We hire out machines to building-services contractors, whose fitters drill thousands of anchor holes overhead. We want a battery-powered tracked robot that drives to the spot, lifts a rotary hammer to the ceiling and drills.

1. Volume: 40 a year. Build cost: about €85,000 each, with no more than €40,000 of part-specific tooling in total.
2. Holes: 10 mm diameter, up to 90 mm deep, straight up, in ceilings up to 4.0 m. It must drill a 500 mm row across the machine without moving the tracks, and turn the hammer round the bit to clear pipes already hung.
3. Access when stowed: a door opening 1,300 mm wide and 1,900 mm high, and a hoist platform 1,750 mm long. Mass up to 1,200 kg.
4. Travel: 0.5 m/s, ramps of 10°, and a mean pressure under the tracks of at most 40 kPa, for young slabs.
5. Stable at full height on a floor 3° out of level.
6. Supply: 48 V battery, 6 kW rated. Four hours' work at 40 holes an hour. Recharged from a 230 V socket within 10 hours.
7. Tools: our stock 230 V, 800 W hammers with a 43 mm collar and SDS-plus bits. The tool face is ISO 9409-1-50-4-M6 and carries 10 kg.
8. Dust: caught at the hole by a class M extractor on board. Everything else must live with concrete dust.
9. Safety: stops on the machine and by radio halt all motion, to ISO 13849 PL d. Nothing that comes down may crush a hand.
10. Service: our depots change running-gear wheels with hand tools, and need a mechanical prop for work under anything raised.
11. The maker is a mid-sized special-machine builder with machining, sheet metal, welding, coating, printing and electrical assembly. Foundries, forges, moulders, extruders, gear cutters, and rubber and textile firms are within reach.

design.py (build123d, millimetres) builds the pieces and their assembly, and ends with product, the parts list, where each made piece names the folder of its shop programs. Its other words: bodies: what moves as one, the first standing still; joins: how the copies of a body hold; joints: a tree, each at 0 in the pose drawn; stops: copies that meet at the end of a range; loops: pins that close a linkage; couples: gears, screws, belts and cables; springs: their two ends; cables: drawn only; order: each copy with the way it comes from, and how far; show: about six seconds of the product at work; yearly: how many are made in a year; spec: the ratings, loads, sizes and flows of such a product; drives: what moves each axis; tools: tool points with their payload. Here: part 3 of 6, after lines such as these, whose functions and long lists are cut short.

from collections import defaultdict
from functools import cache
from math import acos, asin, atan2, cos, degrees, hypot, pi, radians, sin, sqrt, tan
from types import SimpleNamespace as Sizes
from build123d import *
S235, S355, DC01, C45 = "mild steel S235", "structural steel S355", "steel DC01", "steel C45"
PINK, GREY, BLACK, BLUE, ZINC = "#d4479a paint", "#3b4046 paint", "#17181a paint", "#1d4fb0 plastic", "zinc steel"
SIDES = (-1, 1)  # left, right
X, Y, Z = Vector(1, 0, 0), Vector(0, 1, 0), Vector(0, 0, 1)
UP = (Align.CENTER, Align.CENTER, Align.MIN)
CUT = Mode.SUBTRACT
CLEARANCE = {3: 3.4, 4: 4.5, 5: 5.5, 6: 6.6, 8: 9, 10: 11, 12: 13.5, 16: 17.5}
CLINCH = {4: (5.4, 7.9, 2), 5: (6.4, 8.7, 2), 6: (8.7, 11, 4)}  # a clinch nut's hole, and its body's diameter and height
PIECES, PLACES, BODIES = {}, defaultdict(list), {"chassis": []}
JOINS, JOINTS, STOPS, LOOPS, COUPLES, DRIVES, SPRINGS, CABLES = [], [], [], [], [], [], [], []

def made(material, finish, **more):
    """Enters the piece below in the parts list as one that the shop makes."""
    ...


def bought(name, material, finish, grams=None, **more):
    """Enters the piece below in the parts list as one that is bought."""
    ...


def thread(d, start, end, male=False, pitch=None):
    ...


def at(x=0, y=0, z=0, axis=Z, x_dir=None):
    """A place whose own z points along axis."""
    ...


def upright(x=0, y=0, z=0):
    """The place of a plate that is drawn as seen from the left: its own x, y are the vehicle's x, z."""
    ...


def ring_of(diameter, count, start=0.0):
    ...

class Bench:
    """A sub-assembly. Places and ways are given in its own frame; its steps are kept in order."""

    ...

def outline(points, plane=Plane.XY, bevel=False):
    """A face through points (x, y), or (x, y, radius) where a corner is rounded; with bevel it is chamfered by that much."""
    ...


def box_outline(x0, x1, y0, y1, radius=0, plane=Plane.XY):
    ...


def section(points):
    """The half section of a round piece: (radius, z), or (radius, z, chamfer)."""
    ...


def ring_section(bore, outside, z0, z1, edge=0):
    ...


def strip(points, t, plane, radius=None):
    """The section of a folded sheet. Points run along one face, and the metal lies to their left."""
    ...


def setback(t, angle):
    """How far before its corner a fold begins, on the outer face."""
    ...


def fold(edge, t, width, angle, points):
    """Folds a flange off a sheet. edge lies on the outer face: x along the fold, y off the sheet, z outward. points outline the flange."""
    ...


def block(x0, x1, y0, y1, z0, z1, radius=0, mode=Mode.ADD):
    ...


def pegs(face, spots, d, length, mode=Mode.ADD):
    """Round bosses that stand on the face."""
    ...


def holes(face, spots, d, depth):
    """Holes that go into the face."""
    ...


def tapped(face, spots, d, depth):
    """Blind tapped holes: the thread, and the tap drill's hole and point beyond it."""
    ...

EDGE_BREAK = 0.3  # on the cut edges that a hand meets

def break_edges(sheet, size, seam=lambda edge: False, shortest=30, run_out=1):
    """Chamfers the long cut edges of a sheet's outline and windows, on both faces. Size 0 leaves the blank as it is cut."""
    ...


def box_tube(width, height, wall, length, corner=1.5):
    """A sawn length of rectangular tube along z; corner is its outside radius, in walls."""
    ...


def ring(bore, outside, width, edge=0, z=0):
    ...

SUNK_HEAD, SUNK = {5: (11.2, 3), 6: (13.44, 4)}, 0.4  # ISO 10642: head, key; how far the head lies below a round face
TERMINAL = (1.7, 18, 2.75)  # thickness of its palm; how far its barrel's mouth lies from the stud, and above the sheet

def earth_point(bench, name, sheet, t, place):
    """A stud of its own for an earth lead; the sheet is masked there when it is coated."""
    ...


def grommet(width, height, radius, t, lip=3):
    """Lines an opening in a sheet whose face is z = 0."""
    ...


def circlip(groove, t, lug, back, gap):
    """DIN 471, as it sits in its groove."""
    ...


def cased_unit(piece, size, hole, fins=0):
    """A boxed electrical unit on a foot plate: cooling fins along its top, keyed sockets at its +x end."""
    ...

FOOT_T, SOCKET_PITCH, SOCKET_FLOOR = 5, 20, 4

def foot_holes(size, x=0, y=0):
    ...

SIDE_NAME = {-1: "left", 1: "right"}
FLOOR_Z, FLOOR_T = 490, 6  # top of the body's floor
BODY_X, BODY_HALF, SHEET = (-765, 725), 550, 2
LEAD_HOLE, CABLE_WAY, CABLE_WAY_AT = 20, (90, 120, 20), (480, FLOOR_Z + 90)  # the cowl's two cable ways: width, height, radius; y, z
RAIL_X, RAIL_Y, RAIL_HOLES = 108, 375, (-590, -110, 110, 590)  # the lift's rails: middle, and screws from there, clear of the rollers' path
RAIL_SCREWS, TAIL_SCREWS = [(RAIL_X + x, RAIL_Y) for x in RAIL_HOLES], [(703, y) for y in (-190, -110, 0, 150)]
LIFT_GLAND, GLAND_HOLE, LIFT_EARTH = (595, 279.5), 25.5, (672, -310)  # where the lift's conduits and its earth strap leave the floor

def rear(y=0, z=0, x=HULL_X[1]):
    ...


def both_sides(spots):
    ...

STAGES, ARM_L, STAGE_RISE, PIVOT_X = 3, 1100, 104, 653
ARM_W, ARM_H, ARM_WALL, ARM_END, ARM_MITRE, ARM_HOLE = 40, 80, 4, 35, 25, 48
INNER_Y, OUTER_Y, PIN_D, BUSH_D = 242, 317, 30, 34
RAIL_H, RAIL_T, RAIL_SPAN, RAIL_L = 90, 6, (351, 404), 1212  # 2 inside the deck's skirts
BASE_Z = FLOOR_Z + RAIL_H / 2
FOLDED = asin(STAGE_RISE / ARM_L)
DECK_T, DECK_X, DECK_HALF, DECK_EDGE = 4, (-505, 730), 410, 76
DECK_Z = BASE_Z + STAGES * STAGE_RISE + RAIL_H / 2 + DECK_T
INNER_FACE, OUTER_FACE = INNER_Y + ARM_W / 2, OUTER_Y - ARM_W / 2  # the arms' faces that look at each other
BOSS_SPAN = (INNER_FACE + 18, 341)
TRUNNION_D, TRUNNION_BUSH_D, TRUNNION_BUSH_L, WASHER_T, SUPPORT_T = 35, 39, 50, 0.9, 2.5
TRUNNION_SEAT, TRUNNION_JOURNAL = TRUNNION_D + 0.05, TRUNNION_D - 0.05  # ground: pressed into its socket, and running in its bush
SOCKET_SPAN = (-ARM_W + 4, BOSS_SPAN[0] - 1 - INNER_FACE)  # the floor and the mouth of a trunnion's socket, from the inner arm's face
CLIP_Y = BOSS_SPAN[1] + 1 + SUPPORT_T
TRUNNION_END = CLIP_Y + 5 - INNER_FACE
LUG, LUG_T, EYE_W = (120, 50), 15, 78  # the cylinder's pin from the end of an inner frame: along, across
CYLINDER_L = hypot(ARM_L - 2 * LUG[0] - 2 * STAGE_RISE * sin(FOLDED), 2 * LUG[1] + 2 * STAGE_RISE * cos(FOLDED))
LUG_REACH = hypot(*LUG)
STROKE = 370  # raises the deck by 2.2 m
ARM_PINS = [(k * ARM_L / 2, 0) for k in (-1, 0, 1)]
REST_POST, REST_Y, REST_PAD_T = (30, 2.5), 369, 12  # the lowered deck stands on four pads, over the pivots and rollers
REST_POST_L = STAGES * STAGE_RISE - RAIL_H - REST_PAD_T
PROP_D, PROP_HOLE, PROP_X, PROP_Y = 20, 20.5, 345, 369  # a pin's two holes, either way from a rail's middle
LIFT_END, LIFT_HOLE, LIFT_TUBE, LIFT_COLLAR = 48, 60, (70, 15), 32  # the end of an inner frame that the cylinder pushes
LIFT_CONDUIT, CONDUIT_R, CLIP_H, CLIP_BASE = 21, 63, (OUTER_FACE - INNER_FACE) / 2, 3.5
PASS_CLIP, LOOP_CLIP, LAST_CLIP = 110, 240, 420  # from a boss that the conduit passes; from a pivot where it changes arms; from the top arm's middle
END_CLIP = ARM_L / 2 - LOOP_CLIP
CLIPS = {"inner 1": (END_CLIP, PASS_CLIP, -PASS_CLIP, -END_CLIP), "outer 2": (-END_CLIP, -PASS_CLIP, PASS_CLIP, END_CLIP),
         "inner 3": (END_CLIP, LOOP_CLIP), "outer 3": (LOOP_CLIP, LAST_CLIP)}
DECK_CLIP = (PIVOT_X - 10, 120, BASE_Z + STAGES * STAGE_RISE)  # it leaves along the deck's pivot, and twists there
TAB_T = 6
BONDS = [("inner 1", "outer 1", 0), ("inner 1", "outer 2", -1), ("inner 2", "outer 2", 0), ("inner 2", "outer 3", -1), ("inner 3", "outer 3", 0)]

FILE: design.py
BOND_LUGS, BOND_BACK = [("inner 1", 1), ("outer 3", 1)] + [(arm, node) for *arms, node in BONDS for arm in arms], 75
SWITCH_AT, SWITCH_H, FLAG_REACH = (TAIL_SCREWS[0][0], (TAIL_SCREWS[0][1] + TAIL_SCREWS[1][1]) / 2), 111, 68  # the flag lands 5 above the switch


def scissor_arm(front, front_hole):
    """The holes for clips and earth lugs lie on its neutral axis."""
    x0, x1, lean, side = -ARM_L / 2 - front, ARM_L / 2 + ARM_END, 50 * tan(radians(ARM_MITRE)), upright(y=-ARM_W / 2)
    with BuildPart() as arm:
        add(Plane.YZ.offset(x0 - 30) * box_tube(ARM_W, ARM_H, ARM_WALL, x1 - x0 + 60))
        extrude(outline([(x0 - lean, -50), (x1 - lean, -50), (x1 + lean, 50), (x0 + lean, 50)], Plane.XZ), ARM_W, both=True, mode=Mode.INTERSECT)
        holes(side, ARM_PINS[:1], front_hole, ARM_W)
        holes(side, ARM_PINS[1:], ARM_HOLE, ARM_W)
        holes(side, [(s * x, 0) for x in (PASS_CLIP, LOOP_CLIP, END_CLIP) for s in SIDES] + [(LAST_CLIP, 0)], 5, ARM_W)
        holes(side, [(s * x, 0) for x in (BOND_BACK, ARM_L / 2 - BOND_BACK) for s in SIDES], 6, ARM_W)
    return arm.part


@made(S355, GREY)
def make_scissor_arm():
    return scissor_arm(ARM_END, ARM_HOLE)


@made(S355, GREY)
def make_lift_arm():  # its longer end leaves a land for a closed weld round the lift socket, on both walls
    return scissor_arm(LIFT_END, LIFT_HOLE)


@made(S355, GREY)
def make_arm_cap():  # welded into the front end of the lowest inner arms
    half, wide = (ARM_H / 2 - ARM_WALL) / cos(radians(ARM_MITRE)) + 2, ARM_W / 2 - ARM_WALL / 2
    with BuildPart() as cap:
        block(-wide, wide, -half, half, 0, ARM_WALL, 4)
    return cap.part


def tube(d, wall, length):
    return ring(d - 2 * wall, d, length, z=-length / 2)


CROSS_L, CROSS_TUBE = 2 * INNER_Y - ARM_W, (50, 5)


@made(S355, "#6c7176 paint")
def make_cross_tube():
    return tube(*CROSS_TUBE, CROSS_L)


@made(S355, GREY)
def make_lift_tube():
    return tube(*LIFT_TUBE, CROSS_L - 2 * LIFT_COLLAR)


@made(S355, GREY)
def make_lift_socket():
    # Its bevel is welded through to the lift tube, with the spigot as backing, so that tube and sockets are one shaft and the trunnion's 20 kN does not bend
    # the arm's walls: 72 MPa in the butt weld and 86 MPa at the collar as the folded lift starts
    (floor, mouth), r, body, back = SOCKET_SPAN, TRUNNION_D / 2, LIFT_HOLE / 2 - 0.1, -ARM_W - LIFT_COLLAR
    collar, spigot = LIFT_TUBE[0] / 2, LIFT_TUBE[0] / 2 - LIFT_TUBE[1] - 0.2
    with BuildPart() as socket:
        revolve(section([(12, back - 10), (spigot, back - 10, 1), (spigot, back), (spigot + 2.2, back), (collar, back + 20), (collar, -ARM_W), (body, -ARM_W),
                         (body, mouth, 1), (r, mouth, 1), (r, floor), (12, floor)]))
    return socket.part


@made(S235, GREY)
def make_switch_flag():  # welded under the second stage's rear cross tube, which rises a third as far as the deck
    with BuildPart() as flag:
        block(-12, FLAG_REACH, -28, 28, -DECK_T, 0, 4)
    return flag.part


@bought("snap-in conduit clip 21 with retaining rib, for one M5 screw", "PA6", "black plastic", 8)
def make_conduit_clip():
    with BuildPart() as clip:
        extrude(outline([(-14, 0), (14, 0), (14, CLIP_H + 9, 6), (-14, CLIP_H + 9, 6)], Plane.YZ), 8, both=True)
        pegs(at(-8, 0, CLIP_H, X), [(0, 0)], LIFT_CONDUIT, 16, CUT)
        block(-8, 8, -8, 8, CLIP_H, 2 * CLIP_H, mode=CUT)
        holes(at(z=CLIP_H), [(0, 0)], 10.5, CLIP_H - CLIP_BASE)
        holes(at(z=CLIP_BASE), [(0, 0)], CLEARANCE[5], CLIP_BASE)
    return clip.part


GLAND_THREAD = [thread(25, (0, 0, 0), (0, 0, 18), True, 1.5)]


def conduit_gland(conduit, bore):
    with BuildPart() as gland:
        revolve(section([(bore / 2, 18), (12.5, 18), (12.5, 0), (conduit / 2 + 4, 0), (conduit / 2 + 4, -20, 2), (conduit / 2 + 0.2, -20), (conduit / 2 + 0.2, -4), (bore / 2, -4)]))
    return gland.part


@bought("conduit gland M25 x 1.5, long thread, for 21 mm conduit", "PA6", "black plastic", 20, threads=GLAND_THREAD)
def make_lift_gland():
    return conduit_gland(LIFT_CONDUIT, 18)


@made(S235, GREY)
def make_clip_tab():  # hangs under the deck
    top = DECK_Z - DECK_T - DECK_CLIP[2]
    with BuildPart() as tab:
        extrude(outline([(-14, top), (-14, -14, 4), (14, -14, 4), (14, top)]), -TAB_T, dir=Z)
        holes(at(), [(0, 0)], 5, TAB_T)
    return tab.part


@made(S355, GREY)
def make_trunnion_socket():  # welded through an inner arm and into the cross tube, then bored in line with the others
    (floor, mouth), r, body, end = SOCKET_SPAN, TRUNNION_D / 2, ARM_HOLE / 2 - 0.1, -ARM_W - 10
    with BuildPart() as socket:
        revolve(section([(12, end), (19.8, end, 1), (19.8, -ARM_W), (body, -ARM_W, 0.5), (body, 0), (29.5, 0), (29.5, mouth, 1), (r, mouth, 1), (r, floor), (12, floor)]))
    return socket.part


def trunnion_blank():
    (floor, mouth), seat, r, groove = SOCKET_SPAN, TRUNNION_SEAT / 2, TRUNNION_JOURNAL / 2, CLIP_Y - INNER_FACE
    with BuildPart() as pin:
        revolve(section([(0, floor), (seat, floor, 1), (seat, mouth - 1), (r, mouth), (r, groove), (16.5, groove), (16.5, groove + 1.6), (r, groove + 1.6),
                         (r, TRUNNION_END, 1), (0, TRUNNION_END)]))
    return pin.part


@made("alloy steel 42CrMo4", "bright steel")
def make_trunnion():  # a plain pin without a shoulder: 22 kN and 170 MPa as the folded lift starts; it draws out by its thread
    with BuildPart() as pin:
        add(trunnion_blank())
        tapped(at(z=TRUNNION_END), [(0, 0)], 16, 22)
    return pin.part


@made("alloy steel 42CrMo4", "bright steel")
def make_long_trunnion():
    (floor, mouth), seat, r, collar = SOCKET_SPAN, TRUNNION_SEAT / 2, PIN_D / 2 - 0.025, RAIL_SPAN[0] + 1 - INNER_FACE
    with BuildPart() as pin:
        revolve(section([(0, floor + 1), (seat, floor + 1, 1), (seat, mouth), (22, mouth), (22, collar, 1), (r, collar), (r, collar + 44, 1), (0, collar + 44)]))
    return pin.part


@made(S355, GREY)
def make_arm_boss():  # bored after welding, an arm's three in one set-up
    z0, z1, body = BOSS_SPAN[0] - OUTER_FACE, BOSS_SPAN[1] - OUTER_FACE, ARM_HOLE / 2 - 0.1
    with BuildPart() as boss:
        revolve(section([(TRUNNION_BUSH_D / 2, z0, 0.5), (29.5, z0, 1), (29.5, 0), (body, 0), (body, z1, 0.5), (TRUNNION_BUSH_D / 2, z1, 0.5)]))
    return boss.part


@bought("PTFE-lined plain bush 35 x 39 x 50", "steel", "bronze", 90)
def make_long_bush():
    return ring(TRUNNION_D, TRUNNION_BUSH_D, TRUNNION_BUSH_L)


@bought("PTFE-lined plain bush 30 x 34 x 40", "steel", "bronze", 60)
def make_short_bush():
    return ring(PIN_D, BUSH_D, 40)


@bought("thrust washer 35 x 52 x 0.9, PTFE-lined", "phosphor bronze", "bronze")
def make_thrust_washer():
    return ring(TRUNNION_D + 0.3, 52, WASHER_T)


@bought("support washer DIN 988 S 35 x 45 x 2.5", "spring steel", "blackened steel")
def make_support_washer():
    return ring(TRUNNION_D + 0.1, 45, SUPPORT_T)


@bought("shaft circlip DIN 471 35 x 1.5, groove 33 x 1.6", "spring steel", "blackened spring steel", 4, flexible=True)
def make_trunnion_circlip():
    return circlip(33, 1.5, 5.6, 3.9, 4.6)


@bought("shaft circlip DIN 471 30 x 1.5, groove 28.6 x 1.6", "spring steel", "blackened spring steel", 3.158, flexible=True)
def make_large_circlip():
    return circlip(28.6, 1.5, 5, 3.5, 4.2)


ROLLER_SPAN = (RAIL_SPAN[0] + 1.5, RAIL_SPAN[1] - RAIL_T)


@made(C45, "bright steel")
def make_collar_pin():  # joins an outer arm to a roller or a pivot boss
    r, (y0, y1) = PIN_D / 2 - 0.025, (BOSS_SPAN[1] + 0.2, ROLLER_SPAN[0] - 0.3)
    with BuildPart() as pin:
        revolve(section([(0, -58), (TRUNNION_JOURNAL / 2, -58, 1), (TRUNNION_JOURNAL / 2, 0), (24, 0), (24, y1 - y0), (r, y1 - y0), (r, 55, 1), (0, 55)]))
    return pin.part


def rail_round(d, length):
    with BuildPart() as part:
        revolve(section([(BUSH_D / 2, 0, 0.5), (d / 2, 0, 1), (d / 2, length, 6), (BUSH_D / 2, length, 0.5)]))
    return part.part


@made("alloy steel 42CrMo4", "blackened steel")
def make_guide_roller():
    return rail_round(RAIL_H - 2 * RAIL_T - 0.8, ROLLER_SPAN[1] - ROLLER_SPAN[0] - 0.5)


@made(S355, GREY)
def make_pivot_boss():
    return rail_round(RAIL_H - 2 * RAIL_T - 0.4, ROLLER_SPAN[1] - ROLLER_SPAN[0])


@made(S235, GREY)
def make_lift_rail():
    lip, web = (y - RAIL_Y for y in RAIL_SPAN)
    with BuildPart() as rail:
        extrude(strip([(lip, -RAIL_H / 2), (web, -RAIL_H / 2), (web, RAIL_H / 2), (lip, RAIL_H / 2)], RAIL_T, Plane.YZ, 8), RAIL_L / 2, both=True)
        holes(at(z=RAIL_T - RAIL_H / 2), [(x, 0) for x in RAIL_HOLES], 6, RAIL_T)
        holes(at(z=RAIL_H / 2), [(s * PROP_X, PROP_Y - RAIL_Y) for s in SIDES], PROP_HOLE, RAIL_H)
    return rail.part


@bought("clevis pin 20 x 115 with head, 42CrMo4 quenched and tempered, zinc plated", "alloy steel", ZINC)
def make_prop_pin():
    # Stowed in a base rail's rear holes. For service it goes into the front ones, and blocks the roller with the deck 1.8 m up: 7 kN, 190 MPa
    r, length = PROP_D / 2, RAIL_H + 25
    with BuildPart() as pin:
        revolve(section([(0, 0), (r, 0, 2), (r, length), (15, length), (15, length + 5, 1.5), (0, length + 5)]))
    return pin.part


@made(S235, GREY)
def make_rest_post():
    width, wall = REST_POST
    return box_tube(width, width, wall, REST_POST_L)


@bought("push-in buffer for square tube 30 x 2.5, 12 high, 95 Shore A", "TPU", "black rubber")
def make_rest_pad():
    half, wall = REST_POST[0] / 2, REST_POST[1]
    with BuildPart() as pad:
        block(-half, half, -half, half, 0, REST_PAD_T, 1.5 * wall)
        block(wall - half, half - wall, wall - half, half - wall, -15, 0, wall / 2)
    return pad.part


@made(S235, GREY)
def make_tail_plate(edge=EDGE_BREAK):
    with BuildPart() as plate:
        extrude(box_outline(-408, 408, FLOOR_Z + 8, FLOOR_Z + 80, 0, Plane.YZ.offset(BODY_X[1])), -DECK_T)
        fold(Plane((BODY_X[1], 0, FLOOR_Z + 8), x_dir=-Y, z_dir=X), DECK_T, 690, 90, [(-345, 0), (345, 0), (345, 26), (-345, 26)])
        holes(at(z=FLOOR_Z + DECK_T), TAIL_SCREWS, CLEARANCE[6], DECK_T)
        break_edges(plate, edge)
    return plate.part


@bought("inductive limit switch, 24 V, shielded, senses upward, 10 mm range, foot mounted", "PBT", "#8b9096 plastic", 130)
def make_lowered_switch():  # it sees only the flag, and has let go when the deck is 25 up
    with BuildPart() as switch:
        block(-10, 14, -50, 50, 0, 4, 4)
        block(-12, 14, -26, 26, 4, SWITCH_H, 3)
        holes(at(z=4), [(0, -40), (0, 40)], CLEARANCE[6], 4)
    return switch.part


@made(S355, GREY)
def make_cylinder_lug():
    with BuildPart() as lug:
        with BuildSketch():
            Circle(48)
            with Locations((LUG_REACH, 0)):
                Circle(32)
            lean = asin(16 / LUG_REACH)
            add(outline([(x + r * sin(lean), s * r * cos(lean)) for x, r, s in ((0, 48, -1), (LUG_REACH, 32, -1), (LUG_REACH, 32, 1), (0, 48, 1))]))
        extrude(amount=LUG_T / 2, both=True)
        Hole(35.2)
        holes(at(z=LUG_T / 2), [(LUG_REACH, 0)], PIN_D, LUG_T)
    return lug.part


LUG_Y = EYE_W / 2 + 1 + LUG_T / 2
LUG_GRIP = 2 * LUG_Y + LUG_T + 0.4


@made("alloy steel 42CrMo4", "bright steel")
def make_cylinder_pin():
    r = PIN_D / 2 - 0.05
    with BuildPart() as pin:
        revolve(section([(0, 6), (19.5, 6, 1), (19.5, 0), (r, 0), (r, -LUG_GRIP), (14.3, -LUG_GRIP), (14.3, -LUG_GRIP - 1.6), (r, -LUG_GRIP - 1.6),
                         (r, -LUG_GRIP - 6, 1), (0, -LUG_GRIP - 6)]))
    return pin.part


LIFT_CYLINDER = f"single-acting lift cylinder 63 / 40 x {STROKE}, hydraulic, 180 bar, with 24 V normally closed holding valve and pull-cable release"


@bought(LIFT_CYLINDER, "steel", BLACK, 11000)
def make_cylinder_barrel():
    with BuildPart() as barrel:
        revolve(section([(0, 20), (24, 20), (38, 45), (38, 620, 3), (20.05, 620), (20.05, 110 + STROKE), (31.5, 110 + STROKE), (31.5, 64), (0, 64)]))  # the deck lands before the piston does
        pegs(upright(y=EYE_W / 2), [(0, 0)], 58, EYE_W)
        block(32, 70, -20, 20, 70, 160, 3)  # valve
        pegs(upright(50, -20, 140), [(0, 0)], 32, 45)  # its coil
        holes(upright(y=-EYE_W / 2), [(0, 0)], PIN_D, EYE_W)
    return barrel.part


@bought(LIFT_CYLINDER, "steel", "chrome", 9000)
def make_cylinder_rod():
    with BuildPart() as rod:
        revolve(section([(0, 70), (31.45, 70), (31.45, 110), (20, 110), (20, CYLINDER_L - 18), (0, CYLINDER_L - 18)]))
        pegs(upright(0, EYE_W / 2, CYLINDER_L), [(0, 0)], 58, EYE_W)
        holes(upright(0, -EYE_W / 2, CYLINDER_L), [(0, 0)], PIN_D, EYE_W)
    return rod.part


PEDESTAL_X, PEDESTAL_HALF, PEDESTAL_H, POST, PEDESTAL_BASE_T, PEDESTAL_TOP_T = (-10, 350), 200, 270, 30, 8, 6
PEDESTAL_BOLTS = [(x, s * 217) for x in (20, 320) for s in SIDES]
BOX_X, BOX_Y, BOX_EAVE, BOX_H, BOX_RIDGE = (356, 730), (-400, -175), 255, 283, -280
BOX_SCREWS = [(390, -335), (390, -200), (696, -200)]
EXTRACTOR, DRUM_D = (585, 205), 282
EXTRACTOR_FEET = ring_of(DRUM_D + 30, 3, 45)
DECK_NUTS = BOX_SCREWS + [(EXTRACTOR[0] + x, EXTRACTOR[1] + y) for x, y in EXTRACTOR_FEET]
HEIGHT_SENSOR, HEIGHT_SCREWS = (-10, 850), [(-33, 0), (33, 0)]
DECK_CABLE_HOLE, BOX_HOLE, TRUNK_HOLE = (430, -60), (470, 60), 50  # x, y; x and height; diameter
DECK_EARTH, DECK_BOND, BOX_EARTH, HARNESS_HOLE, DECK_BEAMS = (540, -130), (700, -235), (540, -330), (250, 20), (90, 150)
SIDE_EDGE_X, SIDE_EDGE_H, SIDE_EDGE_W, REAR_EDGE_L = (-480, 720), 30, 11, 760


@made(S235, GREY)
def make_deck(edge=EDGE_BREAK):
    (x0, x1), back = DECK_X, setback(DECK_T, 90)
    long, wide, deep, middle = (x1 - x0) / 2 - back, DECK_HALF - back, DECK_EDGE - back, (x0 + x1) / 2
    with BuildPart() as deck:
        block(middle - long, middle + long, -wide, wide, -DECK_T, 0)
        for s in SIDES:
            for origin, x_dir, half, more in (((middle, s * wide, 0), s * X, long, back), ((middle + s * long, 0, 0), -s * Y, wide, back - DECK_T - 0.5)):
                fold(Plane(origin, x_dir=x_dir, z_dir=Z), DECK_T, 2 * half, 90, [(-half, 0), (half, 0), (half + more, 8), (half + more, deep), (-half - more, deep), (-half - more, 8)])
            holes(at(PIVOT_X + 12, s * DECK_HALF, -42, s * Y), [(0, 0)], 36, DECK_T)
        holes(at(), both_sides(RAIL_SCREWS), CLEARANCE[6], DECK_T)
        holes(at(), PEDESTAL_BOLTS, CLEARANCE[10], DECK_T)
        holes(at(), DECK_NUTS, CLINCH[6][0], DECK_T)
        holes(at(), [DECK_EARTH, DECK_BOND], 6, DECK_T)
        holes(at(), [DECK_CABLE_HOLE], TRUNK_HOLE, DECK_T)
        holes(rear(HEIGHT_SENSOR[0], HEIGHT_SENSOR[1] - DECK_Z, x1), HEIGHT_SCREWS, 4, DECK_T)
        holes(rear(HEIGHT_SENSOR[0], HEIGHT_SENSOR[1] - DECK_Z, x1), [(0, 0)], 12, DECK_T)
        break_edges(deck, edge, seam=lambda e: wide < abs(e.center().Y) < DECK_HALF - DECK_T - 0.1)  # the end skirts butt square on the side skirts
    return deck.part


@bought("rubber grommet for a 50 mm hole, 50 x 44, 4 mm panel", "rubber EPDM", "black rubber")
def make_deck_grommet():
    return grommet(TRUNK_HOLE, TRUNK_HOLE, TRUNK_HOLE / 2, DECK_T)


@bought("rubber grommet for a 50 mm hole, 50 x 44, 2 mm panel", "rubber EPDM", "black rubber")
def make_box_grommet():
    return grommet(TRUNK_HOLE, TRUNK_HOLE, TRUNK_HOLE / 2, SHEET)


DECK_SPAN = 2 * RAIL_SPAN[0] - 6


@made(S235, GREY)
def make_deck_beam():
    return box_tube(40, 40, 3, DECK_SPAN)


@made(S235, GREY)
def make_deck_bar():
    with BuildPart() as bar:
        block(-30, 30, -DECK_SPAN / 2, DECK_SPAN / 2, -12, 0, 4)
        holes(at(), [(0, y) for _, y in PEDESTAL_BOLTS[:2]], 10, 12)
    return bar.part


@bought("laser distance sensor 4 m, 24 V, IO-Link", "zinc", "#7d8287 paint", 220)
def make_height_sensor():
    with BuildPart() as sensor:
        block(-41, 41, -36, 36, 0, 4, 4)
        block(-25, 25, -36, 32, 4, 30, 5)
        holes(at(0, -36, 18, -Y), [(-9, 0), (9, 0)], 13, 2)  # it looks down at the bumper
        block(-17, 17, -6, 24, 29, 30, 3, CUT)  # display
        pegs(at(z=30), [(0, -22)], 12, 8)  # setting knob
        holes(at(z=4), HEIGHT_SCREWS, CLEARANCE[4], 4)
    return sensor.part


@bought("pressure-sensitive safety edge 8 x 20, with a bonded U foot, 760 long, 24 V", "rubber EPDM", "black rubber", 120)
def make_safety_edge():  # under the front skirt, where it passes the cowl
    with BuildPart() as edge:
        extrude(outline([(-5, 10), (-5, -20, 3.5), (3, -20, 3.5), (3, 10), (DECK_T / 2, 10), (DECK_T / 2, 0), (-DECK_T / 2, 0), (-DECK_T / 2, 10)], Plane.XZ), 380, both=True)
    return edge.part


def hanging_edge(length):
    # It hangs from a side skirt or the rear one, 12 lower than the rail, and so meets whatever lies over the housing's edge, or reaches in level from behind,
    # before rail or rest pad does. It switches after 3 mm, and the creeping deck stops within 2 more. Its x points outward
    t, low = DECK_T / 2, -SIDE_EDGE_H
    with BuildPart() as edge:
        extrude(outline([(-3.5, 10), (-3.5, -15), (-9, -20, 2), (-9, low, 4), (0, low, 4), (t, -15), (t, 0), (-t, 0), (-t, 10)], Plane.XZ), length / 2, both=True)
    return edge.part


@bought("pressure-sensitive safety edge 11 x 30, with a bonded L foot, 1200 long, 24 V", "rubber EPDM", "black rubber", 240)
def make_side_edge():
    return hanging_edge(SIDE_EDGE_X[1] - SIDE_EDGE_X[0])


@bought("pressure-sensitive safety edge 11 x 30, with a bonded L foot, 760 long, 24 V", "rubber EPDM", "black rubber", 152)
def make_rear_edge():
    return hanging_edge(REAR_EDGE_L)


def scissor_frame(stage, lean):
    """The middle of a stage; lean is 1 for the inner arms, which rise toward the front, and -1 for the outer ones."""
    return Pos(PIVOT_X - ARM_L / 2 * cos(FOLDED), 0, BASE_Z + (stage - 0.5) * STAGE_RISE) * Rot(0, lean * degrees(FOLDED), 0)


def scissor(name, side):
    """An arm's body, its frame, the y of its face toward the other arms, and its lean."""
    kind, stage = name.split()
    body, lean, face = (name, 1, INNER_FACE) if kind == "inner" else (f"{name} {SIDE_NAME[side]}", -1, OUTER_FACE)
    return Sizes(body=body, frame=scissor_frame(int(stage), lean), face=side * face, lean=lean)


def near_pivot(arm, node, along, away, y):
    """A point in an arm's frame: so far along it from a pivot, and so far to the side away from the arm that it meets there."""
    way = -1 if node > 0 else 1
    return node * ARM_L / 2 + way * along, y, -way * arm.lean * away


def bond_lug(name, node):
    """The place of an earth lug on a left arm, in the arm's frame."""
    arm = scissor(name, -1)
    screw, toward = (Vector(near_pivot(arm, node, BOND_BACK - step, step, arm.face)) for step in (0, 1))
    return at(*screw, -arm.lean * Y, toward - screw)


def conduit_clip(bench, place):
    bench.put("Conduit clip", place, travel=30)
    bench.screws("Button", 5, 8, place * Pos(0, 0, CLIP_BASE), [(0, 0)])


def dress_arm(bench, name, side):
    """Screws on an arm's conduit clips and earth lugs; the arm is masked under the lugs when it is coated."""
    arm = scissor(name, side)
    for x in CLIPS.get(name, ()):
        conduit_clip(bench, at(x, arm.face, 0, side * arm.lean * Y))
    for place in [bond_lug(*lug) for lug in BOND_LUGS if lug[0] == name and side < 0]:
        bench.put("Ring terminal", place, travel=20)
        bench.screws("Button", 6, 10, place * Pos(0, 0, TERMINAL[0]), [(0, 0)])


def inner_frame(stage):
    """Two arms welded to two cross tubes, with a trunnion at each of their six pivots."""
    name = f"inner {stage}"
    frame, sockets = Bench(name, scissor_frame(stage, 1), name), {}
    pushed = {1: -1, STAGES: 1}.get(stage)  # the end that carries the cylinder
    seats = {(s, end): at(end * ARM_L / 2, s * INNER_FACE, 0, s * Y) for s in SIDES for end in (-1, 0, 1)}
    tubes = {end: frame.put("Lift tube" if end == pushed else "Cross tube", at(end * ARM_L / 2, axis=Y), Z) for end in SIDES}
    for s in SIDES:
        if pushed:
            sockets[s, pushed] = frame.put("Lift socket", seats[s, pushed], weld=[tubes[pushed]])
            lug = at(pushed * ARM_L / 2, s * LUG_Y, 0, Y, pushed * Vector(-LUG[0], 0, LUG[1]))
            frame.put("Cylinder lug", lug, s * Y, 260, weld=[tubes[pushed]])
        arm = frame.put("Lift arm" if pushed else "Scissor arm", Pos(0, s * INNER_Y) * Rot(0, 180 * (pushed == 1), 0), s * Y, weld=[sockets.get((s, end), tubes[end]) for end in SIDES])
        for end in (-1, 0, 1):
            if end != pushed:
                sockets[s, end] = frame.put("Trunnion socket", seats[s, end], weld=[arm])
        if stage == 1:
            frame.put("Arm cap", Pos(-ARM_L / 2 - LIFT_END, s * INNER_Y) * Rot(0, ARM_MITRE, 0) * at(axis=-X), weld=[arm])
    if stage == 2:
        frame.put("Switch flag", Pos(ARM_L / 2, SWITCH_AT[1]) * Rot(0, -degrees(FOLDED), 0) * Pos(0, 0, -CROSS_TUBE[0] / 2), -Z, weld=[tubes[1]])
    for (s, end), socket in sockets.items():
        frame.put("Long trunnion" if pushed and end == -pushed else "Trunnion", seats[s, end], press=[socket])
    for s in SIDES:
        dress_arm(frame, name, s)
    return frame


def outer_arm(stage, side):
    name = f"outer {stage} {SIDE_NAME[side]}"
    bench = Bench(name, scissor_frame(stage, -1), name)
    arm = bench.put("Scissor arm", Pos(0, side * OUTER_Y) * Rot(180, 0, 0))
    bosses = [bench.put("Arm boss", at(x, side * OUTER_FACE, 0, side * Y), -side * Y, weld=[arm]) for x, _ in ARM_PINS]
    for (x, _), boss in zip(ARM_PINS, bosses):
        bench.put("Long bush", at(x, side * (sum(BOSS_SPAN) - TRUNNION_BUSH_L) / 2, 0, side * Y), press=[boss])
    dress_arm(bench, f"outer {stage}", side)
    return bench


def lift(robot):
    """Three scissor stages on fixed pivots at the rear and rollers at the front, raised by one cylinder."""
    stack, front_x = Bench("scissor stack"), PIVOT_X - ARM_L * cos(FOLDED)

    def node(end, level):
        return {1: PIVOT_X, 0: (PIVOT_X + front_x) / 2, -1: front_x}[end], BASE_Z + level * STAGE_RISE

    def on_axis(spot, y, side):
        return at(spot[0], side * y, spot[1], side * Y)

    def pivot(name, on, spot, y=0):
        stack.joint(name, "hinge", on, (spot[0], y, spot[1]), Y)

    def closes(first, second, spot, y=0, **more):
        LOOPS.append(dict(between=[first, second], at=[spot[0], y, spot[1]], axis=[0, 1, 0], **more))

    for stage in range(1, STAGES + 1):
        stack.fit(inner_frame(stage), Z, 150)
    trunnions = {f"Trunnion-{k + 1}": place.position for k, place in enumerate(PLACES["Trunnion"])}
    for side in SIDES:
        for name, p in trunnions.items():
            if p.Y * side > 0:
                stack.put("Thrust washer", on_axis((p.X, p.Z), BOSS_SPAN[0] - 1, side), body=body_of(name))
        for stage in range(1, STAGES + 1):
            stack.fit(outer_arm(stage, side), side * Y, 120)
        for name, p in trunnions.items():
            if p.Y * side > 0:
                for piece, y in (("Thrust washer", CLIP_Y - SUPPORT_T - WASHER_T), ("Support washer", CLIP_Y - SUPPORT_T), ("Trunnion circlip", CLIP_Y + 0.05)):
                    stack.put(piece, on_axis((p.X, p.Z), y, side), body=body_of(name))
    pivot("inner 1", "chassis", node(1, 0))
    for stage in range(1, STAGES + 1):
        if stage > 1:
            pivot(f"inner {stage}", f"outer {stage - 1} left", node(1, stage - 1), -OUTER_Y)
            closes(f"outer {stage - 1} right", f"inner {stage}", node(1, stage - 1), OUTER_Y)
        for side in SIDES:
            name = f"outer {stage} {SIDE_NAME[side]}"
            pivot(name, f"inner {stage}", node(0, stage - 0.5), side * OUTER_Y)
            if stage > 1:
                closes(f"inner {stage - 1}", name, node(-1, stage - 1), side * OUTER_Y)
    pivot("deck", f"outer {STAGES} left", node(1, STAGES), -RAIL_Y)
    closes(f"outer {STAGES} right", "deck", node(1, STAGES), RAIL_Y)
    closes("deck", f"inner {STAGES}", node(-1, STAGES), -RAIL_Y, type="slot", along=[1, 0, 0])
    closes("chassis", "outer 1 left", node(-1, 0), -RAIL_Y, type="slot", along=[1, 0, 0])

    low = (scissor_frame(1, 1) * Pos(LUG[0] - ARM_L / 2, 0, -LUG[1])).position
    high = (scissor_frame(STAGES, 1) * Pos(ARM_L / 2 - LUG[0], 0, LUG[1])).position
    ram = Plane(low, x_dir=Y.cross(high - low), z_dir=high - low).location
    barrel, rod = stack.unit([("Cylinder barrel", "cylinder"), ("Cylinder rod", "lift")], ram, Z, 500)
    for p, body in ((low, "inner 1"), (high, f"inner {STAGES}")):
        stack.put("Cylinder pin", at(p.X, -LUG_Y - LUG_T / 2, p.Z, -Y), body=body, path=[-125 * Y, 400 * Z])
        stack.put("Large circlip", at(p.X, LUG_GRIP - LUG_Y - LUG_T / 2 + 0.05, p.Z, Y), body=body, path=[30 * Y, 400 * Z])
    pivot("cylinder", "inner 1", (low.X, low.Z))
    stack.joint("lift", "slide", "cylinder", low, (high - low).normalized(), range=[0, STROKE])
    closes("lift", f"inner {STAGES}", (high.X, high.Z))
    DRIVES.append({"joint": "lift", "by": [barrel, rod], "rated": 40000, "peak": 40500, "speed": 15, "brake": True})  # 130 bar on a bore of 63; the folded lift asks 29 kN

    for side in SIDES:
        hand = SIDE_NAME[side]
        stack.put("Collar pin", on_axis(node(-1, 0), BOSS_SPAN[1] + 0.2, side), body=f"outer 1 {hand}")
        stack.put("Collar pin", on_axis(node(1, STAGES), BOSS_SPAN[1] + 0.2, side), body=f"outer {STAGES} {hand}")
        for level, body, runner in ((0, "chassis", f"outer 1 {hand}"), (STAGES, "deck", f"inner {STAGES}")):
            wheel = Bench(f"{hand} guide roller {level}", body=runner)
            seat = wheel.put("Guide roller", on_axis(node(-1, level), ROLLER_SPAN[0], side))
            wheel.put("Short bush", on_axis(node(-1, level), ROLLER_SPAN[0] + 2, side), press=[seat])
            stack.fit(wheel, side * Y, 80)
            rail = Bench(f"{hand} rail {level}", body=body)
            channel = rail.put("Lift rail", Plane((RAIL_X, side * RAIL_Y, node(1, level)[1]), x_dir=X * side * (-1 if level else 1), z_dir=-Z if level else Z).location)
            boss = rail.put("Pivot boss", on_axis(node(1, level), ROLLER_SPAN[0], side), -side * Y, weld=[channel])
            rail.put("Short bush", on_axis(node(1, level), ROLLER_SPAN[0] + 2, side), -side * Y, press=[boss])
            if level == 0:
                for end in SIDES:
                    foot = Pos(node(end, 0)[0], side * REST_Y, FLOOR_Z + RAIL_H)
                    pad = rail.put("Rest pad", foot * Pos(0, 0, REST_POST_L), press=[rail.put("Rest post", foot, weld=[channel])])
            stack.fit(rail, side * Y, 80)
    STOPS.append({"joint": "lift", "at": 0, "between": [channel, pad]})
    robot.put("Tail plate")
    robot.put("Lowered switch", Pos(*SWITCH_AT, FLOOR_Z + DECK_T), travel=120)
    robot.screws("Cap", 6, 14, at(z=FLOOR_Z + DECK_T + 4), TAIL_SCREWS[:2], then=[120 * Z])
    robot.screws("Cap", 6, 10, at(z=FLOOR_Z + DECK_T), TAIL_SCREWS[2:], then=[120 * Z])
    robot.fit(stack, Z, 400)
    for s in SIDES:
        robot.screws("Cap", 6, 12, at(z=FLOOR_Z - FLOOR_T, axis=-Z), [(x, -s * y) for x, y in RAIL_SCREWS], then=[-30 * Z, 70 * X, s * 300 * Y])
        robot.put("Prop pin", Pos(RAIL_X + PROP_X, s * PROP_Y, FLOOR_Z), path=[100 * Z, s * 30 * Y + 60 * Z, s * 300 * Y], rests=["Body floor-1"])


def platform(robot):
    deck = Bench("deck", body="deck")
    top = deck.put("Deck", Pos(0, 0, DECK_Z))
    deck.clinch_nuts(top, 6, at(z=DECK_Z - DECK_T, axis=-Z), [(x, -y) for x, y in DECK_NUTS])
    for x in DECK_BEAMS:
        deck.put("Deck beam", at(x, -DECK_SPAN / 2, DECK_Z - DECK_T - 20, Y), -Z, 120, weld=[top])
    for x, _ in PEDESTAL_BOLTS[::2]:
        deck.put("Deck bar", Pos(x, 0, DECK_Z - DECK_T), -Z, 120, weld=[top])
    tabs = [at(DECK_CLIP[0] + CLIP_H, s * DECK_CLIP[1], DECK_CLIP[2], -X, -Y) for s in SIDES]
    for place in tabs:
        deck.put("Clip tab", place, -Z, 120, weld=[top])
    for place in tabs:
        conduit_clip(deck, place)
    deck.put("Safety edge", Pos(DECK_X[0] + DECK_T / 2, 0, DECK_Z - DECK_EDGE), -Z, 30, glue=[top])
    deck.put("Rear edge", Pos(DECK_X[1] - DECK_T / 2, 0, DECK_Z - DECK_EDGE), -Z, 30, glue=[top])
    deck.put("Deck grommet", Pos(*DECK_CABLE_HOLE, DECK_Z), travel=20)
    earth_point(deck, "deck", top, DECK_T, at(*DECK_EARTH, DECK_Z, Z, -X))
    earth_point(deck, "lift head", top, DECK_T, at(*DECK_BOND, DECK_Z - DECK_T, -Z, -Y))
    face = rear(*HEIGHT_SENSOR, DECK_X[1])
    deck.put("Height sensor", face)
    deck.screws("Button", 4, 8, face * Pos(0, 0, 4), HEIGHT_SCREWS)
    robot.fit(deck, Z, 200)
    robot.screws("Button", 6, 10, at(z=DECK_Z), [p for p in both_sides(RAIL_SCREWS) if p[0] < BOX_X[0] or p[1] > 0], "deck")
    for s in SIDES:
        skirt = at(sum(SIDE_EDGE_X) / 2, s * (DECK_HALF - DECK_T / 2), DECK_Z - DECK_EDGE, Z, s * Y)
        robot.put("Side edge", skirt, body="deck", path=[-12 * Z, 1300 * X], glue=[top])


def body_of(copy):
    return next(body for body, names in BODIES.items() if copy in names)


# ======================================================================== What stands on the deck
PEDESTAL_TOP = DECK_Z + PEDESTAL_BASE_T + PEDESTAL_H + PEDESTAL_TOP_T
UPRIGHT_X, UPRIGHT_T, UPRIGHT_HALF, UPRIGHT_H, GUSSET_L, GUSSET_T = 20, 20, 100, 205, 108, 10
J1_Z, FOOT_BOLTS, FOOT_PIN, FOOT_PILOT = PEDESTAL_TOP + 100, ring_of(132, 4, 45), ring_of(132, 1, 90), 60
CONTROLLER = ((276, 300, 200), 162, 0)
ARM_PLUG = (62, 80)  # y, and z above J1
HARNESS_APART = 3  # the arm's two harnesses, from the middle of their way
ANCHORS, ANCHOR_Z, ANCHOR_Y = {"hammer": (400, -120), "camera": (400, -82)}, PEDESTAL_TOP - 75, (-144, -58)  # the conduits' fixed ends
GUIDE_AT, GUIDE_H, GUIDE_FOOT, GUIDE_SCREWS = (300, -70), 36, 5, [(s * 16, -13) for s in SIDES]  # keeps the three hoses off the pedestal's edge


@made(S235, GREY)
def make_pedestal_base(edge=EDGE_BREAK):
    with BuildPart() as base:
        block(PEDESTAL_X[0] - 18, PEDESTAL_X[1] + 4, -232, 232, 0, PEDESTAL_BASE_T, 6)
        holes(at(z=PEDESTAL_BASE_T), PEDESTAL_BOLTS, CLEARANCE[10], PEDESTAL_BASE_T)
        holes(at(z=PEDESTAL_BASE_T), foot_holes(*CONTROLLER), 6, PEDESTAL_BASE_T)
        break_edges(base, edge)
    return base.part


@made(S235, GREY)
def make_pedestal_post():
    return box_tube(POST, POST, 2.5, PEDESTAL_H)


@made(S235, GREY)
def make_pedestal_rail():
    return box_tube(POST, POST, 2.5, PEDESTAL_X[1] - PEDESTAL_X[0] - 2 * POST)


@made(S235, GREY)
def make_pedestal_tie():
    return box_tube(POST, POST, 2.5, 2 * PEDESTAL_HALF - 2 * POST)


@made(S235, GREY)
def make_pedestal_top(edge=EDGE_BREAK):
    with BuildPart() as top:
        block(PEDESTAL_X[0] + 5, PEDESTAL_X[1] - 5, 5 - PEDESTAL_HALF, PEDESTAL_HALF - 5, 0, PEDESTAL_TOP_T, 5)
        holes(at(z=PEDESTAL_TOP_T), [HARNESS_HOLE], LEAD_HOLE, PEDESTAL_TOP_T)
        holes(at(*GUIDE_AT, PEDESTAL_TOP_T), GUIDE_SCREWS, 5, PEDESTAL_TOP_T)
        break_edges(top, edge)
    return top.part


@made(S235, GREY)
def make_anchor_bracket():  # welded to the pedestal's rear tie
    x, (y0, y1) = PEDESTAL_X[1], ANCHOR_Y
    line = [(x, PEDESTAL_TOP - 16), (x, ANCHOR_Z - DECK_T), (ANCHORS["hammer"][0] + 24, ANCHOR_Z - DECK_T)]
    with BuildPart() as bracket:
        extrude(strip(line, DECK_T, Plane(upright(y=y1))), y1 - y0)
        holes(at(z=ANCHOR_Z), ANCHORS.values(), GLAND_HOLE, DECK_T)
    return bracket.part


@bought("swivel conduit gland M25 x 1.5 for 26 mm conduit, with strain relief for an 8 mm cable", "PA6", "black plastic", 30, threads=GLAND_THREAD)
def make_anchor_gland():
    return conduit_gland(26, 8)

@made(S355, GREY)
def make_arm_upright(edge=EDGE_BREAK):
    low = PEDESTAL_TOP - J1_Z
    with BuildPart() as plate:
        extrude(outline([(-UPRIGHT_HALF, low), (UPRIGHT_HALF, low), (UPRIGHT_HALF, low + UPRIGHT_H, 10), (-UPRIGHT_HALF, low + UPRIGHT_H, 10)]), UPRIGHT_T)
        holes(at(z=UPRIGHT_T), [(0, 0)], FOOT_PILOT, UPRIGHT_T)
        holes(at(z=UPRIGHT_T), FOOT_BOLTS, CLEARANCE[12], UPRIGHT_T)
        holes(at(z=UPRIGHT_T), FOOT_PIN, FOOT_DOWEL[0], UPRIGHT_T)
        holes(at(z=UPRIGHT_T), [ARM_PLUG], 16, UPRIGHT_T)
        break_edges(plate, edge)
    return plate.part


@made(S235, GREY)
def make_arm_gusset():
    with BuildPart() as gusset:
        extrude(outline([(0, 0), (GUSSET_L, 0), (GUSSET_L, 85, 10), (18, UPRIGHT_H - 12, 6), (0, UPRIGHT_H - 12)]), GUSSET_T / 2, both=True)
    return gusset.part


@bought("split cable entry grommet for a 60 mm hole, two 5 mm cables", "rubber EPDM", "black rubber")
def make_foot_grommet():  # shuts the first joint's bore against dust
    with BuildPart() as stopper:
        revolve(section([(0, -10), (FOOT_PILOT / 2, -10, 1), (FOOT_PILOT / 2, 0), (FOOT_PILOT / 2 + 4, 0), (FOOT_PILOT / 2 + 4, 3, 1), (0, 3)]))
        holes(at(z=3), [(0, s * HARNESS_APART) for s in SIDES], 5, 13)
    return stopper.part


@bought("survey mini prism on an M16 stem", "aluminium", "black anodised aluminium", 120, threads=[thread(16, (0, 0, -16), (0, 0, 0), True)])
def make_prism():
    with BuildPart() as prism:
        revolve(section([(0, -16), (8, -16), (8, 0), (12, 0), (12, 40), (16, 44), (16, 76, 4), (0, 76)]))
    return prism.part


@bought("arm controller 48 V 800 W, 1.5 kW peak, six axes, two outlets fused at 15 A, with Ethernet switch, IO-Link, safety inputs and fan 24 V 3 W", "steel", "#858a8f paint", 12000)
def make_arm_controller():
    (length, width, height), fan = CONTROLLER[0], (-90, 88)
    with BuildPart() as controller:
        add(cased_unit("Arm controller", CONTROLLER[0], CLEARANCE[6]))
        side = upright(fan[0], -width / 2, fan[1])
        extrude(box_outline(-42, 42, -42, 42, 4, Plane(side)), -4, mode=CUT)
        extrude(box_outline(-length / 2 + 25, length / 2 - 25, height - 16, height - 13, 0, Plane(upright(y=-width / 2))), -2, mode=CUT)
        for d, rise in ((28, 14), (20, 34)):  # the blanking plug of the pendant's socket
            pegs(at(z=height), [(22 - length / 2, 25 - width / 2)], d, rise)
    return controller.part


@bought("arm controller 48 V 800 W, 1.5 kW peak, six axes, two outlets fused at 15 A, with Ethernet switch, IO-Link, safety inputs and fan 24 V 3 W", "ABS", "black plastic")
def make_controller_grille():
    with BuildPart() as grille:
        block(-42, 42, -42, 42, -4, 2, 4)
        for r in (12, 20, 28, 36):
            revolve(ring_section(2 * r - 4, 2 * r, -2, 2), mode=CUT)
    return grille.part


def box_section(inset):
    (y0, y1), slope = BOX_Y, atan2(BOX_H - BOX_EAVE, BOX_RIDGE - BOX_Y[0])
    return [(y0 + inset, inset), (y1 - inset, inset), (y1 - inset, BOX_H - inset), (BOX_RIDGE + inset * tan(slope / 2), BOX_H - inset),
            (y0 + inset, BOX_EAVE + inset * tan(slope) - inset / cos(slope))]


BOX_L, BOX_LIP, BOX_RAIL_T = BOX_X[1] - BOX_X[0], BOX_EAVE - 17, 4
COVER_SCREWS = [(s * (BOX_L / 2 - 12), z) for s in SIDES for z in (28, 214)]
TOOL_SWITCH = ((200, 130, 90), sum(BOX_X) / 2, 165)  # on the back wall: size, x, height


@made(DC01, PINK)
def make_box_shell(edge=EDGE_BREAK):
    line = box_section(0)
    with BuildPart() as shell:
        extrude(strip([(BOX_Y[0] + SHEET, 0), *line[1:], (BOX_Y[0], BOX_LIP)], SHEET, Plane.YZ.offset(BOX_X[0])), BOX_L)
        holes(at(z=SHEET), BOX_SCREWS + [(RAIL_SCREWS[-1][0], -RAIL_Y)], CLEARANCE[6], SHEET)
        holes(at(z=SHEET), [BOX_EARTH], 6, SHEET)
        holes(at(BOX_HOLE[0], BOX_Y[1], BOX_HOLE[1], Y), [(0, 0)], TRUNK_HOLE, SHEET)  # cable way
        holes(at(0, BOX_Y[1], 0, Y), [(x, -z) for x, z in foot_holes(*TOOL_SWITCH)], 5, SHEET)
        break_edges(shell, edge)
    return shell.part


@made(DC01, PINK)
def make_box_end():
    line = box_section(SHEET)
    with BuildPart() as end:
        extrude(outline([line[0], *[(*p, SHEET) for p in line[1:]]]), SHEET)
    return end.part


@made(DC01, PINK)
def make_box_rail():
    with BuildPart() as rail:
        block(-10, 10, 4, BOX_LIP - 2, 0, BOX_RAIL_T)
        holes(at(z=BOX_RAIL_T), [(0, z) for _, z in COVER_SCREWS[:2]], 4, BOX_RAIL_T)
    return rail.part


DISPLAY = (90, 36, 195)  # width, height, and its middle above the deck


@made(DC01, PINK)
def make_box_cover(edge=EDGE_BREAK):
    with BuildPart() as cover:
        block(-BOX_L / 2, BOX_L / 2, 1, BOX_LIP - 1, 0, SHEET, 2)
        block(-DISPLAY[0] / 2, DISPLAY[0] / 2, DISPLAY[2] - DISPLAY[1] / 2, DISPLAY[2] + DISPLAY[1] / 2, 0, SHEET, 1, CUT)
        holes(at(z=SHEET), COVER_SCREWS, CLEARANCE[4], SHEET)
        break_edges(cover, edge)
    return cover.part


@bought("panel display 90 x 36, 24 V, RS-485, self-adhesive flange", "ABS", "#15171c plastic", 60)
def make_display():
    with BuildPart() as display:
        block(-DISPLAY[0] / 2 - 8, DISPLAY[0] / 2 + 8, -DISPLAY[1] / 2 - 8, DISPLAY[1] / 2 + 8, -16, 0, 3)
        block(0.3 - DISPLAY[0] / 2, DISPLAY[0] / 2 - 0.3, 0.3 - DISPLAY[1] / 2, DISPLAY[1] / 2 - 0.3, 0, SHEET, 1)
    return display.part


@bought("tool switch unit: two solid state relays 230 V 16 A with breakers, 24 V inputs", "PC-ABS V0", "grey plastic", 1500)
def make_tool_switch():
    return cased_unit("Tool switch", TOOL_SWITCH[0], CLEARANCE[5])


VACUUM, DRUM_H, INLET_Z = "canister dust extractor 230 V 1200 W, 15 l, class M", 285, 205


@bought(VACUUM, "stainless steel 304", "chrome", 3000)
def make_extractor_drum():
    r = DRUM_D / 2
    beads = [p for z in (70, 142) for p in ((r, z - 6), (r + 4, z - 2), (r + 4, z + 2), (r, z + 6))]
    with BuildPart() as drum:
        revolve(section([(0, 0), (r, 0, 3), *beads, (r, DRUM_H - 5), (r + 5, DRUM_H - 5), (r + 5, DRUM_H), (r - 1.2, DRUM_H), (r - 1.2, 4), (r - 4, 1.2), (0, 1.2)]))
        with PolarLocations(r + 11, 3, 45):
            Box(30, 24, 3, align=UP)
        for drop, out, size in ((32, 1, (4, 34, 40)), (52, 4, (10, 16, 66)), (20, 7, (5, 28, 30))):  # the head's toggle latches: riveted plate, lever, bail
            with Locations((0, 0, DRUM_H - drop)):
                with PolarLocations(r + out, 2, -45):
                    Box(*size)
        pegs(upright(0, 3 - r, INLET_Z), [(0, 0)], 44, 35)  # hose inlet
        holes(upright(0, -r - 32, INLET_Z), [(0, 0)], 37, 40)
        holes(at(z=3), EXTRACTOR_FEET, CLEARANCE[6], 3)
    return drum.part


@bought(VACUUM, "PP", "black plastic", 2800)
def make_extractor_motor():
    with BuildPart() as motor:
        revolve(section([(0, -150), (70, -150), (70, 0), (152, 0, 3), (152, 12, 3), (65, 12), (65, 70), (40, 95), (0, 95)]))  # filter, deck, turbine
        extrude(outline([(-148, 1), (-172, 1, 5), (-172, 48, 3), (-163, 48, 3), (-163, 11, 2), (-148, 11)], Plane.XZ), 9, both=True)  # cord hook
    return motor.part


@bought(VACUUM, "PP", "#1f5fb8 plastic", 700)
def make_extractor_head():
    with BuildPart() as head:
        revolve(outline([(144, 12), (135, 68, 14), (116, 78, 10), (102, 117, 16), (0, 117), (0, 114), (99.8, 114, 13), (113.7, 75.8, 12), (132.3, 66, 11), (141, 12)], Plane.XZ))
        for turn in (-40, 140):  # shoulders that run up to the handle's feet
            revolve(outline([(137, 46), (135, 70, 8), (106, 112), (102, 112), (115, 77), (133.5, 66, 11)], Plane.XZ.rotated((0, 0, turn))), revolution_arc=80)
    return head.part


@bought(VACUUM, "PP", "black plastic", 150)
def make_extractor_handle():
    with BuildPart() as handle:
        for half, mode in (([(104, 117), (95, 144, 25), (68, 160, 30)], Mode.ADD), ([(66, 119), (80, 130, 8), (64, 148, 12)], CUT)):  # a bow with flared feet
            extrude(outline(half + [(-x, *rest) for x, *rest in half[::-1]], Plane.XZ), 14, both=True, mode=mode)
        pegs(at(z=117), [(14, 0), (32, 0), (50, 0)], 12, 18)  # switches
    return handle.part


def deck_equipment(robot):
    pedestal = Bench("pedestal", Pos(0, 0, DECK_Z), "deck")
    base = pedestal.put("Pedestal base")
    (x0, x1), y, low, high = (PEDESTAL_X[0] + POST / 2, PEDESTAL_X[1] - POST / 2), PEDESTAL_HALF - POST / 2, PEDESTAL_BASE_T, PEDESTAL_BASE_T + PEDESTAL_H
    posts = {(x, s): pedestal.put("Pedestal post", Pos(x, s * y, low), weld=[base]) for x in (x0, x1) for s in SIDES}
    rails = [pedestal.put("Pedestal rail", at(x0 + POST / 2, s * y, z, X), s * Y, weld=[posts[x0, s], posts[x1, s]]) for z in (low + POST / 2, high - POST / 2) for s in SIDES]
    ends = {x0: [posts[x0, s] for s in SIDES], UPRIGHT_X + UPRIGHT_T + GUSSET_L - POST / 2: rails[2:], x1: [posts[x1, s] for s in SIDES]}  # the middle one lies under the gussets' toes
    ties = [pedestal.put("Pedestal tie", at(x, POST / 2 - y, high - POST / 2, Y), Z, weld=others) for x, others in ends.items()]
    top = pedestal.put("Pedestal top", Pos(0, 0, high), weld=rails[2:] + ties)
    plate = pedestal.put("Arm upright", at(UPRIGHT_X, 0, J1_Z - DECK_Z, X), Z, weld=[top])
    for s in SIDES:
        pedestal.put("Arm gusset", upright(UPRIGHT_X + UPRIGHT_T, s * (UPRIGHT_HALF - 12), PEDESTAL_TOP - DECK_Z), Z + X, weld=[top, plate])
    pedestal.put("Anchor bracket", Pos(0, 0, -DECK_Z), X, weld=ties[2:])
    for spot in ANCHORS.values():
        gland = at(*spot, ANCHOR_Z - DECK_Z, -Z)
        pedestal.put("Anchor gland", gland, Z)
        pedestal.put("Gland nut", gland * Pos(0, 0, DECK_T), travel=30)
    guide = at(*GUIDE_AT, high + PEDESTAL_TOP_T)
    pedestal.put("Hose guide", guide * at(axis=X), Z)
    pedestal.screws("Button", 5, 10, guide * Pos(0, 0, GUIDE_FOOT), GUIDE_SCREWS, then=[80 * Z])
    pedestal.put("Plate grommet", Pos(*HARNESS_HOLE, high + PEDESTAL_TOP_T), travel=20)
    pedestal.put("Prism", at(UPRIGHT_X + UPRIGHT_T, ARM_PLUG[0], J1_Z - DECK_Z + ARM_PLUG[1], X))
    size, x, _ = CONTROLLER
    pedestal.step([pedestal.copy("Arm controller", Pos(x, 0, low)), pedestal.copy("Controller grille", upright(x - 90, -size[1] / 2, low + 88))], -X, 400)
    for spot, way in zip((slice(0, 2), slice(2, 4)), (-X, X)):
        pedestal.screws("Cap", 6, 12, at(z=low + FOOT_T), foot_holes(*CONTROLLER)[spot], then=[80 * way])
    robot.fit(pedestal)
    robot.screws("Cap", 10, 25, at(z=DECK_Z + PEDESTAL_BASE_T), PEDESTAL_BOLTS, "deck")

    box, middle = Bench("deck box", Pos(0, 0, DECK_Z), "deck"), sum(BOX_X) / 2
    shell = box.put("Box shell")
    for s, x in zip(SIDES, (BOX_X[0], BOX_X[1] - SHEET)):
        end = box.put("Box end", at(x, axis=X), s * X, weld=[shell])
        box.put("Box rail", upright(middle + s * (BOX_L / 2 - 12), BOX_Y[0] + SHEET + BOX_RAIL_T), weld=[end])
    back = upright(TOOL_SWITCH[1], BOX_Y[1] - SHEET, TOOL_SWITCH[2])
    box.clinch_studs(shell, 5, 16, back * Pos(0, 0, -SHEET), foot_holes(TOOL_SWITCH[0]))
    box.put("Box grommet", at(BOX_HOLE[0], BOX_Y[1], BOX_HOLE[1], Y), travel=20)
    earth_point(box, "box", shell, SHEET, at(*BOX_EARTH, SHEET, Z, -X))
    box.put("Tool switch", back, path=[-20 * Y, -30 * Z, -260 * Y])
    box.lock_nuts(5, back * Pos(0, 0, FOOT_T), foot_holes(TOOL_SWITCH[0]), then=[-260 * Y])
    robot.fit(box)
    floor = at(z=DECK_Z + SHEET)
    robot.screws("Button", 6, 10, floor, BOX_SCREWS, "deck", then=[-260 * Y])
    robot.screws("Button", 6, 12, floor, [(RAIL_SCREWS[-1][0], -RAIL_Y)], "deck", then=[-100 * Y])
    cover = Bench("box cover", upright(middle, BOX_Y[0] + SHEET, DECK_Z), "deck")
    cover.put("Display", Pos(0, DISPLAY[2]), -Z, 30, glue=[cover.put("Box cover")])
    robot.fit(cover, -Y, 80)
    robot.screws("Button", 4, 6, cover.frame * Pos(0, 0, SHEET), COVER_SCREWS, "deck")

    stand = Pos(*EXTRACTOR, DECK_Z)
    lid = stand * Pos(0, 0, DRUM_H) * Rot(0, 0, 25)
    robot.step([robot.copy("Extractor drum", stand, "deck"), *[robot.copy(f"Extractor {part}", lid, "deck") for part in ("motor", "head", "handle")]], Z, 300)
    for x, y in EXTRACTOR_FEET:
        robot.screws("Cap", 6, 12, stand * Pos(0, 0, 3), [(x, y)], "deck", then=[Vector(x, y) / 15, 450 * Z])


# ======================================================================== Arm
# A joint's own z runs along its axis, from the seat of the reducer's flange toward the output; its branch points along x.
WIDE = Sizes(d=110, outside=124, screw=6, length=14, wall=7.5)  # a branch's socket, the countersunk screws round it, and the wall of a tube in it
MEDIUM = Sizes(d=90, outside=100, screw=5, length=12)
NARROW = Sizes(d=70, outside=82, screw=5, length=12, wall=6.5)
SOCKET_DEPTH, SOCKET_GAP, CAST_WALL, CAST_R = 22, 2, 6, 2.5
SOCKET_DOWEL, SOCKET_DOWELS = (6, 12), (0, 180)  # diameter and length; their angles round a socket, where the link's bending is largest
SOCKET_SCREWS = [dowel + turn for dowel in SOCKET_DOWELS for turn in (-60, -30, 30, 60)]

# Rated torque: the motor's x 100 x 0.75, or the reducer's own (345, 178 and 52 N m) where that is less. The board's current limit sets the peak.
LARGE = Sizes(name="Large", size=40, rated=320, peak=568, speed=75, grams=(5236, 1540, 660, 920, 367),
              flange=175, flange_t=14, bolts=158, bolt=6, bolt_l=35, body=140, depth=40, face=30, long=79, bore=46, shaft=55,
              output=118, out_bolts=88, out_count=12, out_bolt=6, out_l=16, hub=64, in_bolts=55, in_bolt=4, grip=31, cup_bore=74,
              stator=115, stack=25, overhang=6.5, air=87, rotor=72, motor="115 x 25, 4.3 N m at 15 A",
              barrel=180, carrier=147, lip=8, branch_z=-74, back=-138, reach=114, socket=WIDE, cup=WIDE, rear="Wide")
MIDDLE = Sizes(name="Middle", size=32, rated=178, peak=333, speed=100, grams=(3060, 900, 400, 505, 177),
               flange=147, flange_t=11, bolts=132, bolt=5, bolt_l=30, body=115, depth=32.5, face=25, long=65.5, bore=36, shaft=44,
               output=97, out_bolts=72, out_count=12, out_bolt=5, out_l=14, hub=54, in_bolts=45, in_bolt=4, grip=21, cup_bore=59,
               stator=100, stack=15, overhang=6, air=76, rotor=62, motor="100 x 15, 2.4 N m at 11 A",
               barrel=150, carrier=122, lip=8, branch_z=-74, back=-138, reach=99, socket=WIDE, cup=MEDIUM, rear="Wide")
SMALL = Sizes(name="Small", size=20, rated=52, peak=82, speed=180, grams=(938, 320, 86, 192, 72),
              flange=95, flange_t=8, bolts=84, bolt=3, bolt_l=20, body=74, depth=25.5, face=19, long=51.5, bore=21, shaft=26,
              output=62, out_bolts=46, out_count=8, out_bolt=4, out_l=12, hub=34, in_bolts=27.5, in_bolt=3, grip=16, cup_bore=56,
              stator=70, stack=10, overhang=5, air=52, rotor=40, motor="70 x 10, 0.75 N m at 7 A",
              barrel=100, carrier=78, lip=5, branch_z=-49, back=-99, reach=74, socket=NARROW, cup=NARROW, rear="Narrow")
ELBOW = Sizes(barrel=MEDIUM.outside, lip=0, branch_z=-66, back=-110, reach=74, socket=NARROW)
REAR = {"Wide": Sizes(bearing=(30, 42, 7), bore=23, guide=(20, 2), brake=84), "Narrow": Sizes(bearing=(20, 32, 7), bore=16, guide=(14, 1), brake=70)}
RATIO, END_WALL, BRAKE_T, STANDOFF_H, CUP_BASE, CAP_H = 100, 9, 14, 8, 7, 22
BRAKE_SCREWS, BOARD_SCREWS = ring_of(60, 3, 30), ring_of(62, 3, 90)
BOARD_D, BOARD_HOLE, BOARD_T, BOARD_NOTCH = 72, 22, 1.6, (25.5, 11)  # the leads pass two notches: radius of their floor, width
BOARD_PLUGS = {"guide": (0, 30), "branch": (14.5, -25.5), "motor": (-16, -21), "brake": (-16, 25), "encoder": (0, -21.5)}
PLUG_HOLE = 14  # passes the motor's plug
PILOT_L, GUIDE_SEAT, JOINT_DOWEL, FOOT_DOWEL = 3, (-20, 4), (4, 12), (8, 24)  # the guide's seat, from the output's face; dowels: diameter, length
DIAMOND = Sizes(tight=0.02, play=0.03, land=0.8, across=3.2, taper=2.5, angle=15, neck=0.5)  # the joint dowel's shank is tight and its head has play, each in a 4 H7 hole
BRIDGE_T, BRIDGE_BORE, BUSH_RIM, ENCODER_D, ENCODER_RING_T, ENCODER_HEAD_T, ENCODER_GAP = 3, 24, 1.5, 34, 3, 2, 0.6
UPPER_ARM_L, FOREARM_L, FOOT_H, FOOT_RECESS, TOOL_FLANGE_H = 400, 420, 25, 11.5, 16
POSE = (40, 0, 140, 60, 168, 132)


def levels(j):
    """Where the parts of a joint lie along its axis."""
    inlet = j.face + 1 - j.long
    shoulder = inlet - j.grip
    wall = shoulder - 6
    brake = wall - END_WALL - BRAKE_T
    return Sizes(inlet=inlet, shoulder=shoulder, stack=shoulder + 4.5, wall=wall, rear=wall - END_WALL, brake=brake, board=brake - STANDOFF_H,
                 bridge=brake - 2 * STANDOFF_H - BOARD_T)


def lead_hole(j):
    """Where the motor's lead and plug pass the carrier's end wall."""
    return (2 + PLUG_HOLE / 2 - j.stator / 2, 0)


def pilot(j):
    """The centring bore of a reducer's output."""
    return j.shaft + 5


def dowel_angle(j):
    """The pin that clocks a reducer's output lies between two of its screws, clear of the socket's."""
    return 105 - 180 / j.out_count


def output_dowel(j):
    return ring_of(j.out_bolts, 1, dowel_angle(j))


def cap_screws(j):
    return ring_of(j.barrel - 17, 4, 45)


def radial(socket, z, d=None, angles=SOCKET_SCREWS):
    """The places of a socket's radial screws or dowels, on its outside, in a frame whose z is the socket's axis."""
    return [Rot(0, 0, angle) * at((d or socket.outside) / 2, 0, z, X) for angle in angles]


def dowel_holes(socket, z, bore, frame=Location()):
    for place in radial(socket, z, angles=SOCKET_DOWELS):
        holes(frame * place, [(0, 0)], SOCKET_DOWEL[0], (socket.outside - bore) / 2 + 1)


def countersink(socket):
    return SUNK_HEAD[socket.screw][0] + 2 * SUNK


def branch(j):
    """The end face of a housing's branch."""
    return at(j.reach, 0, j.branch_z, X)
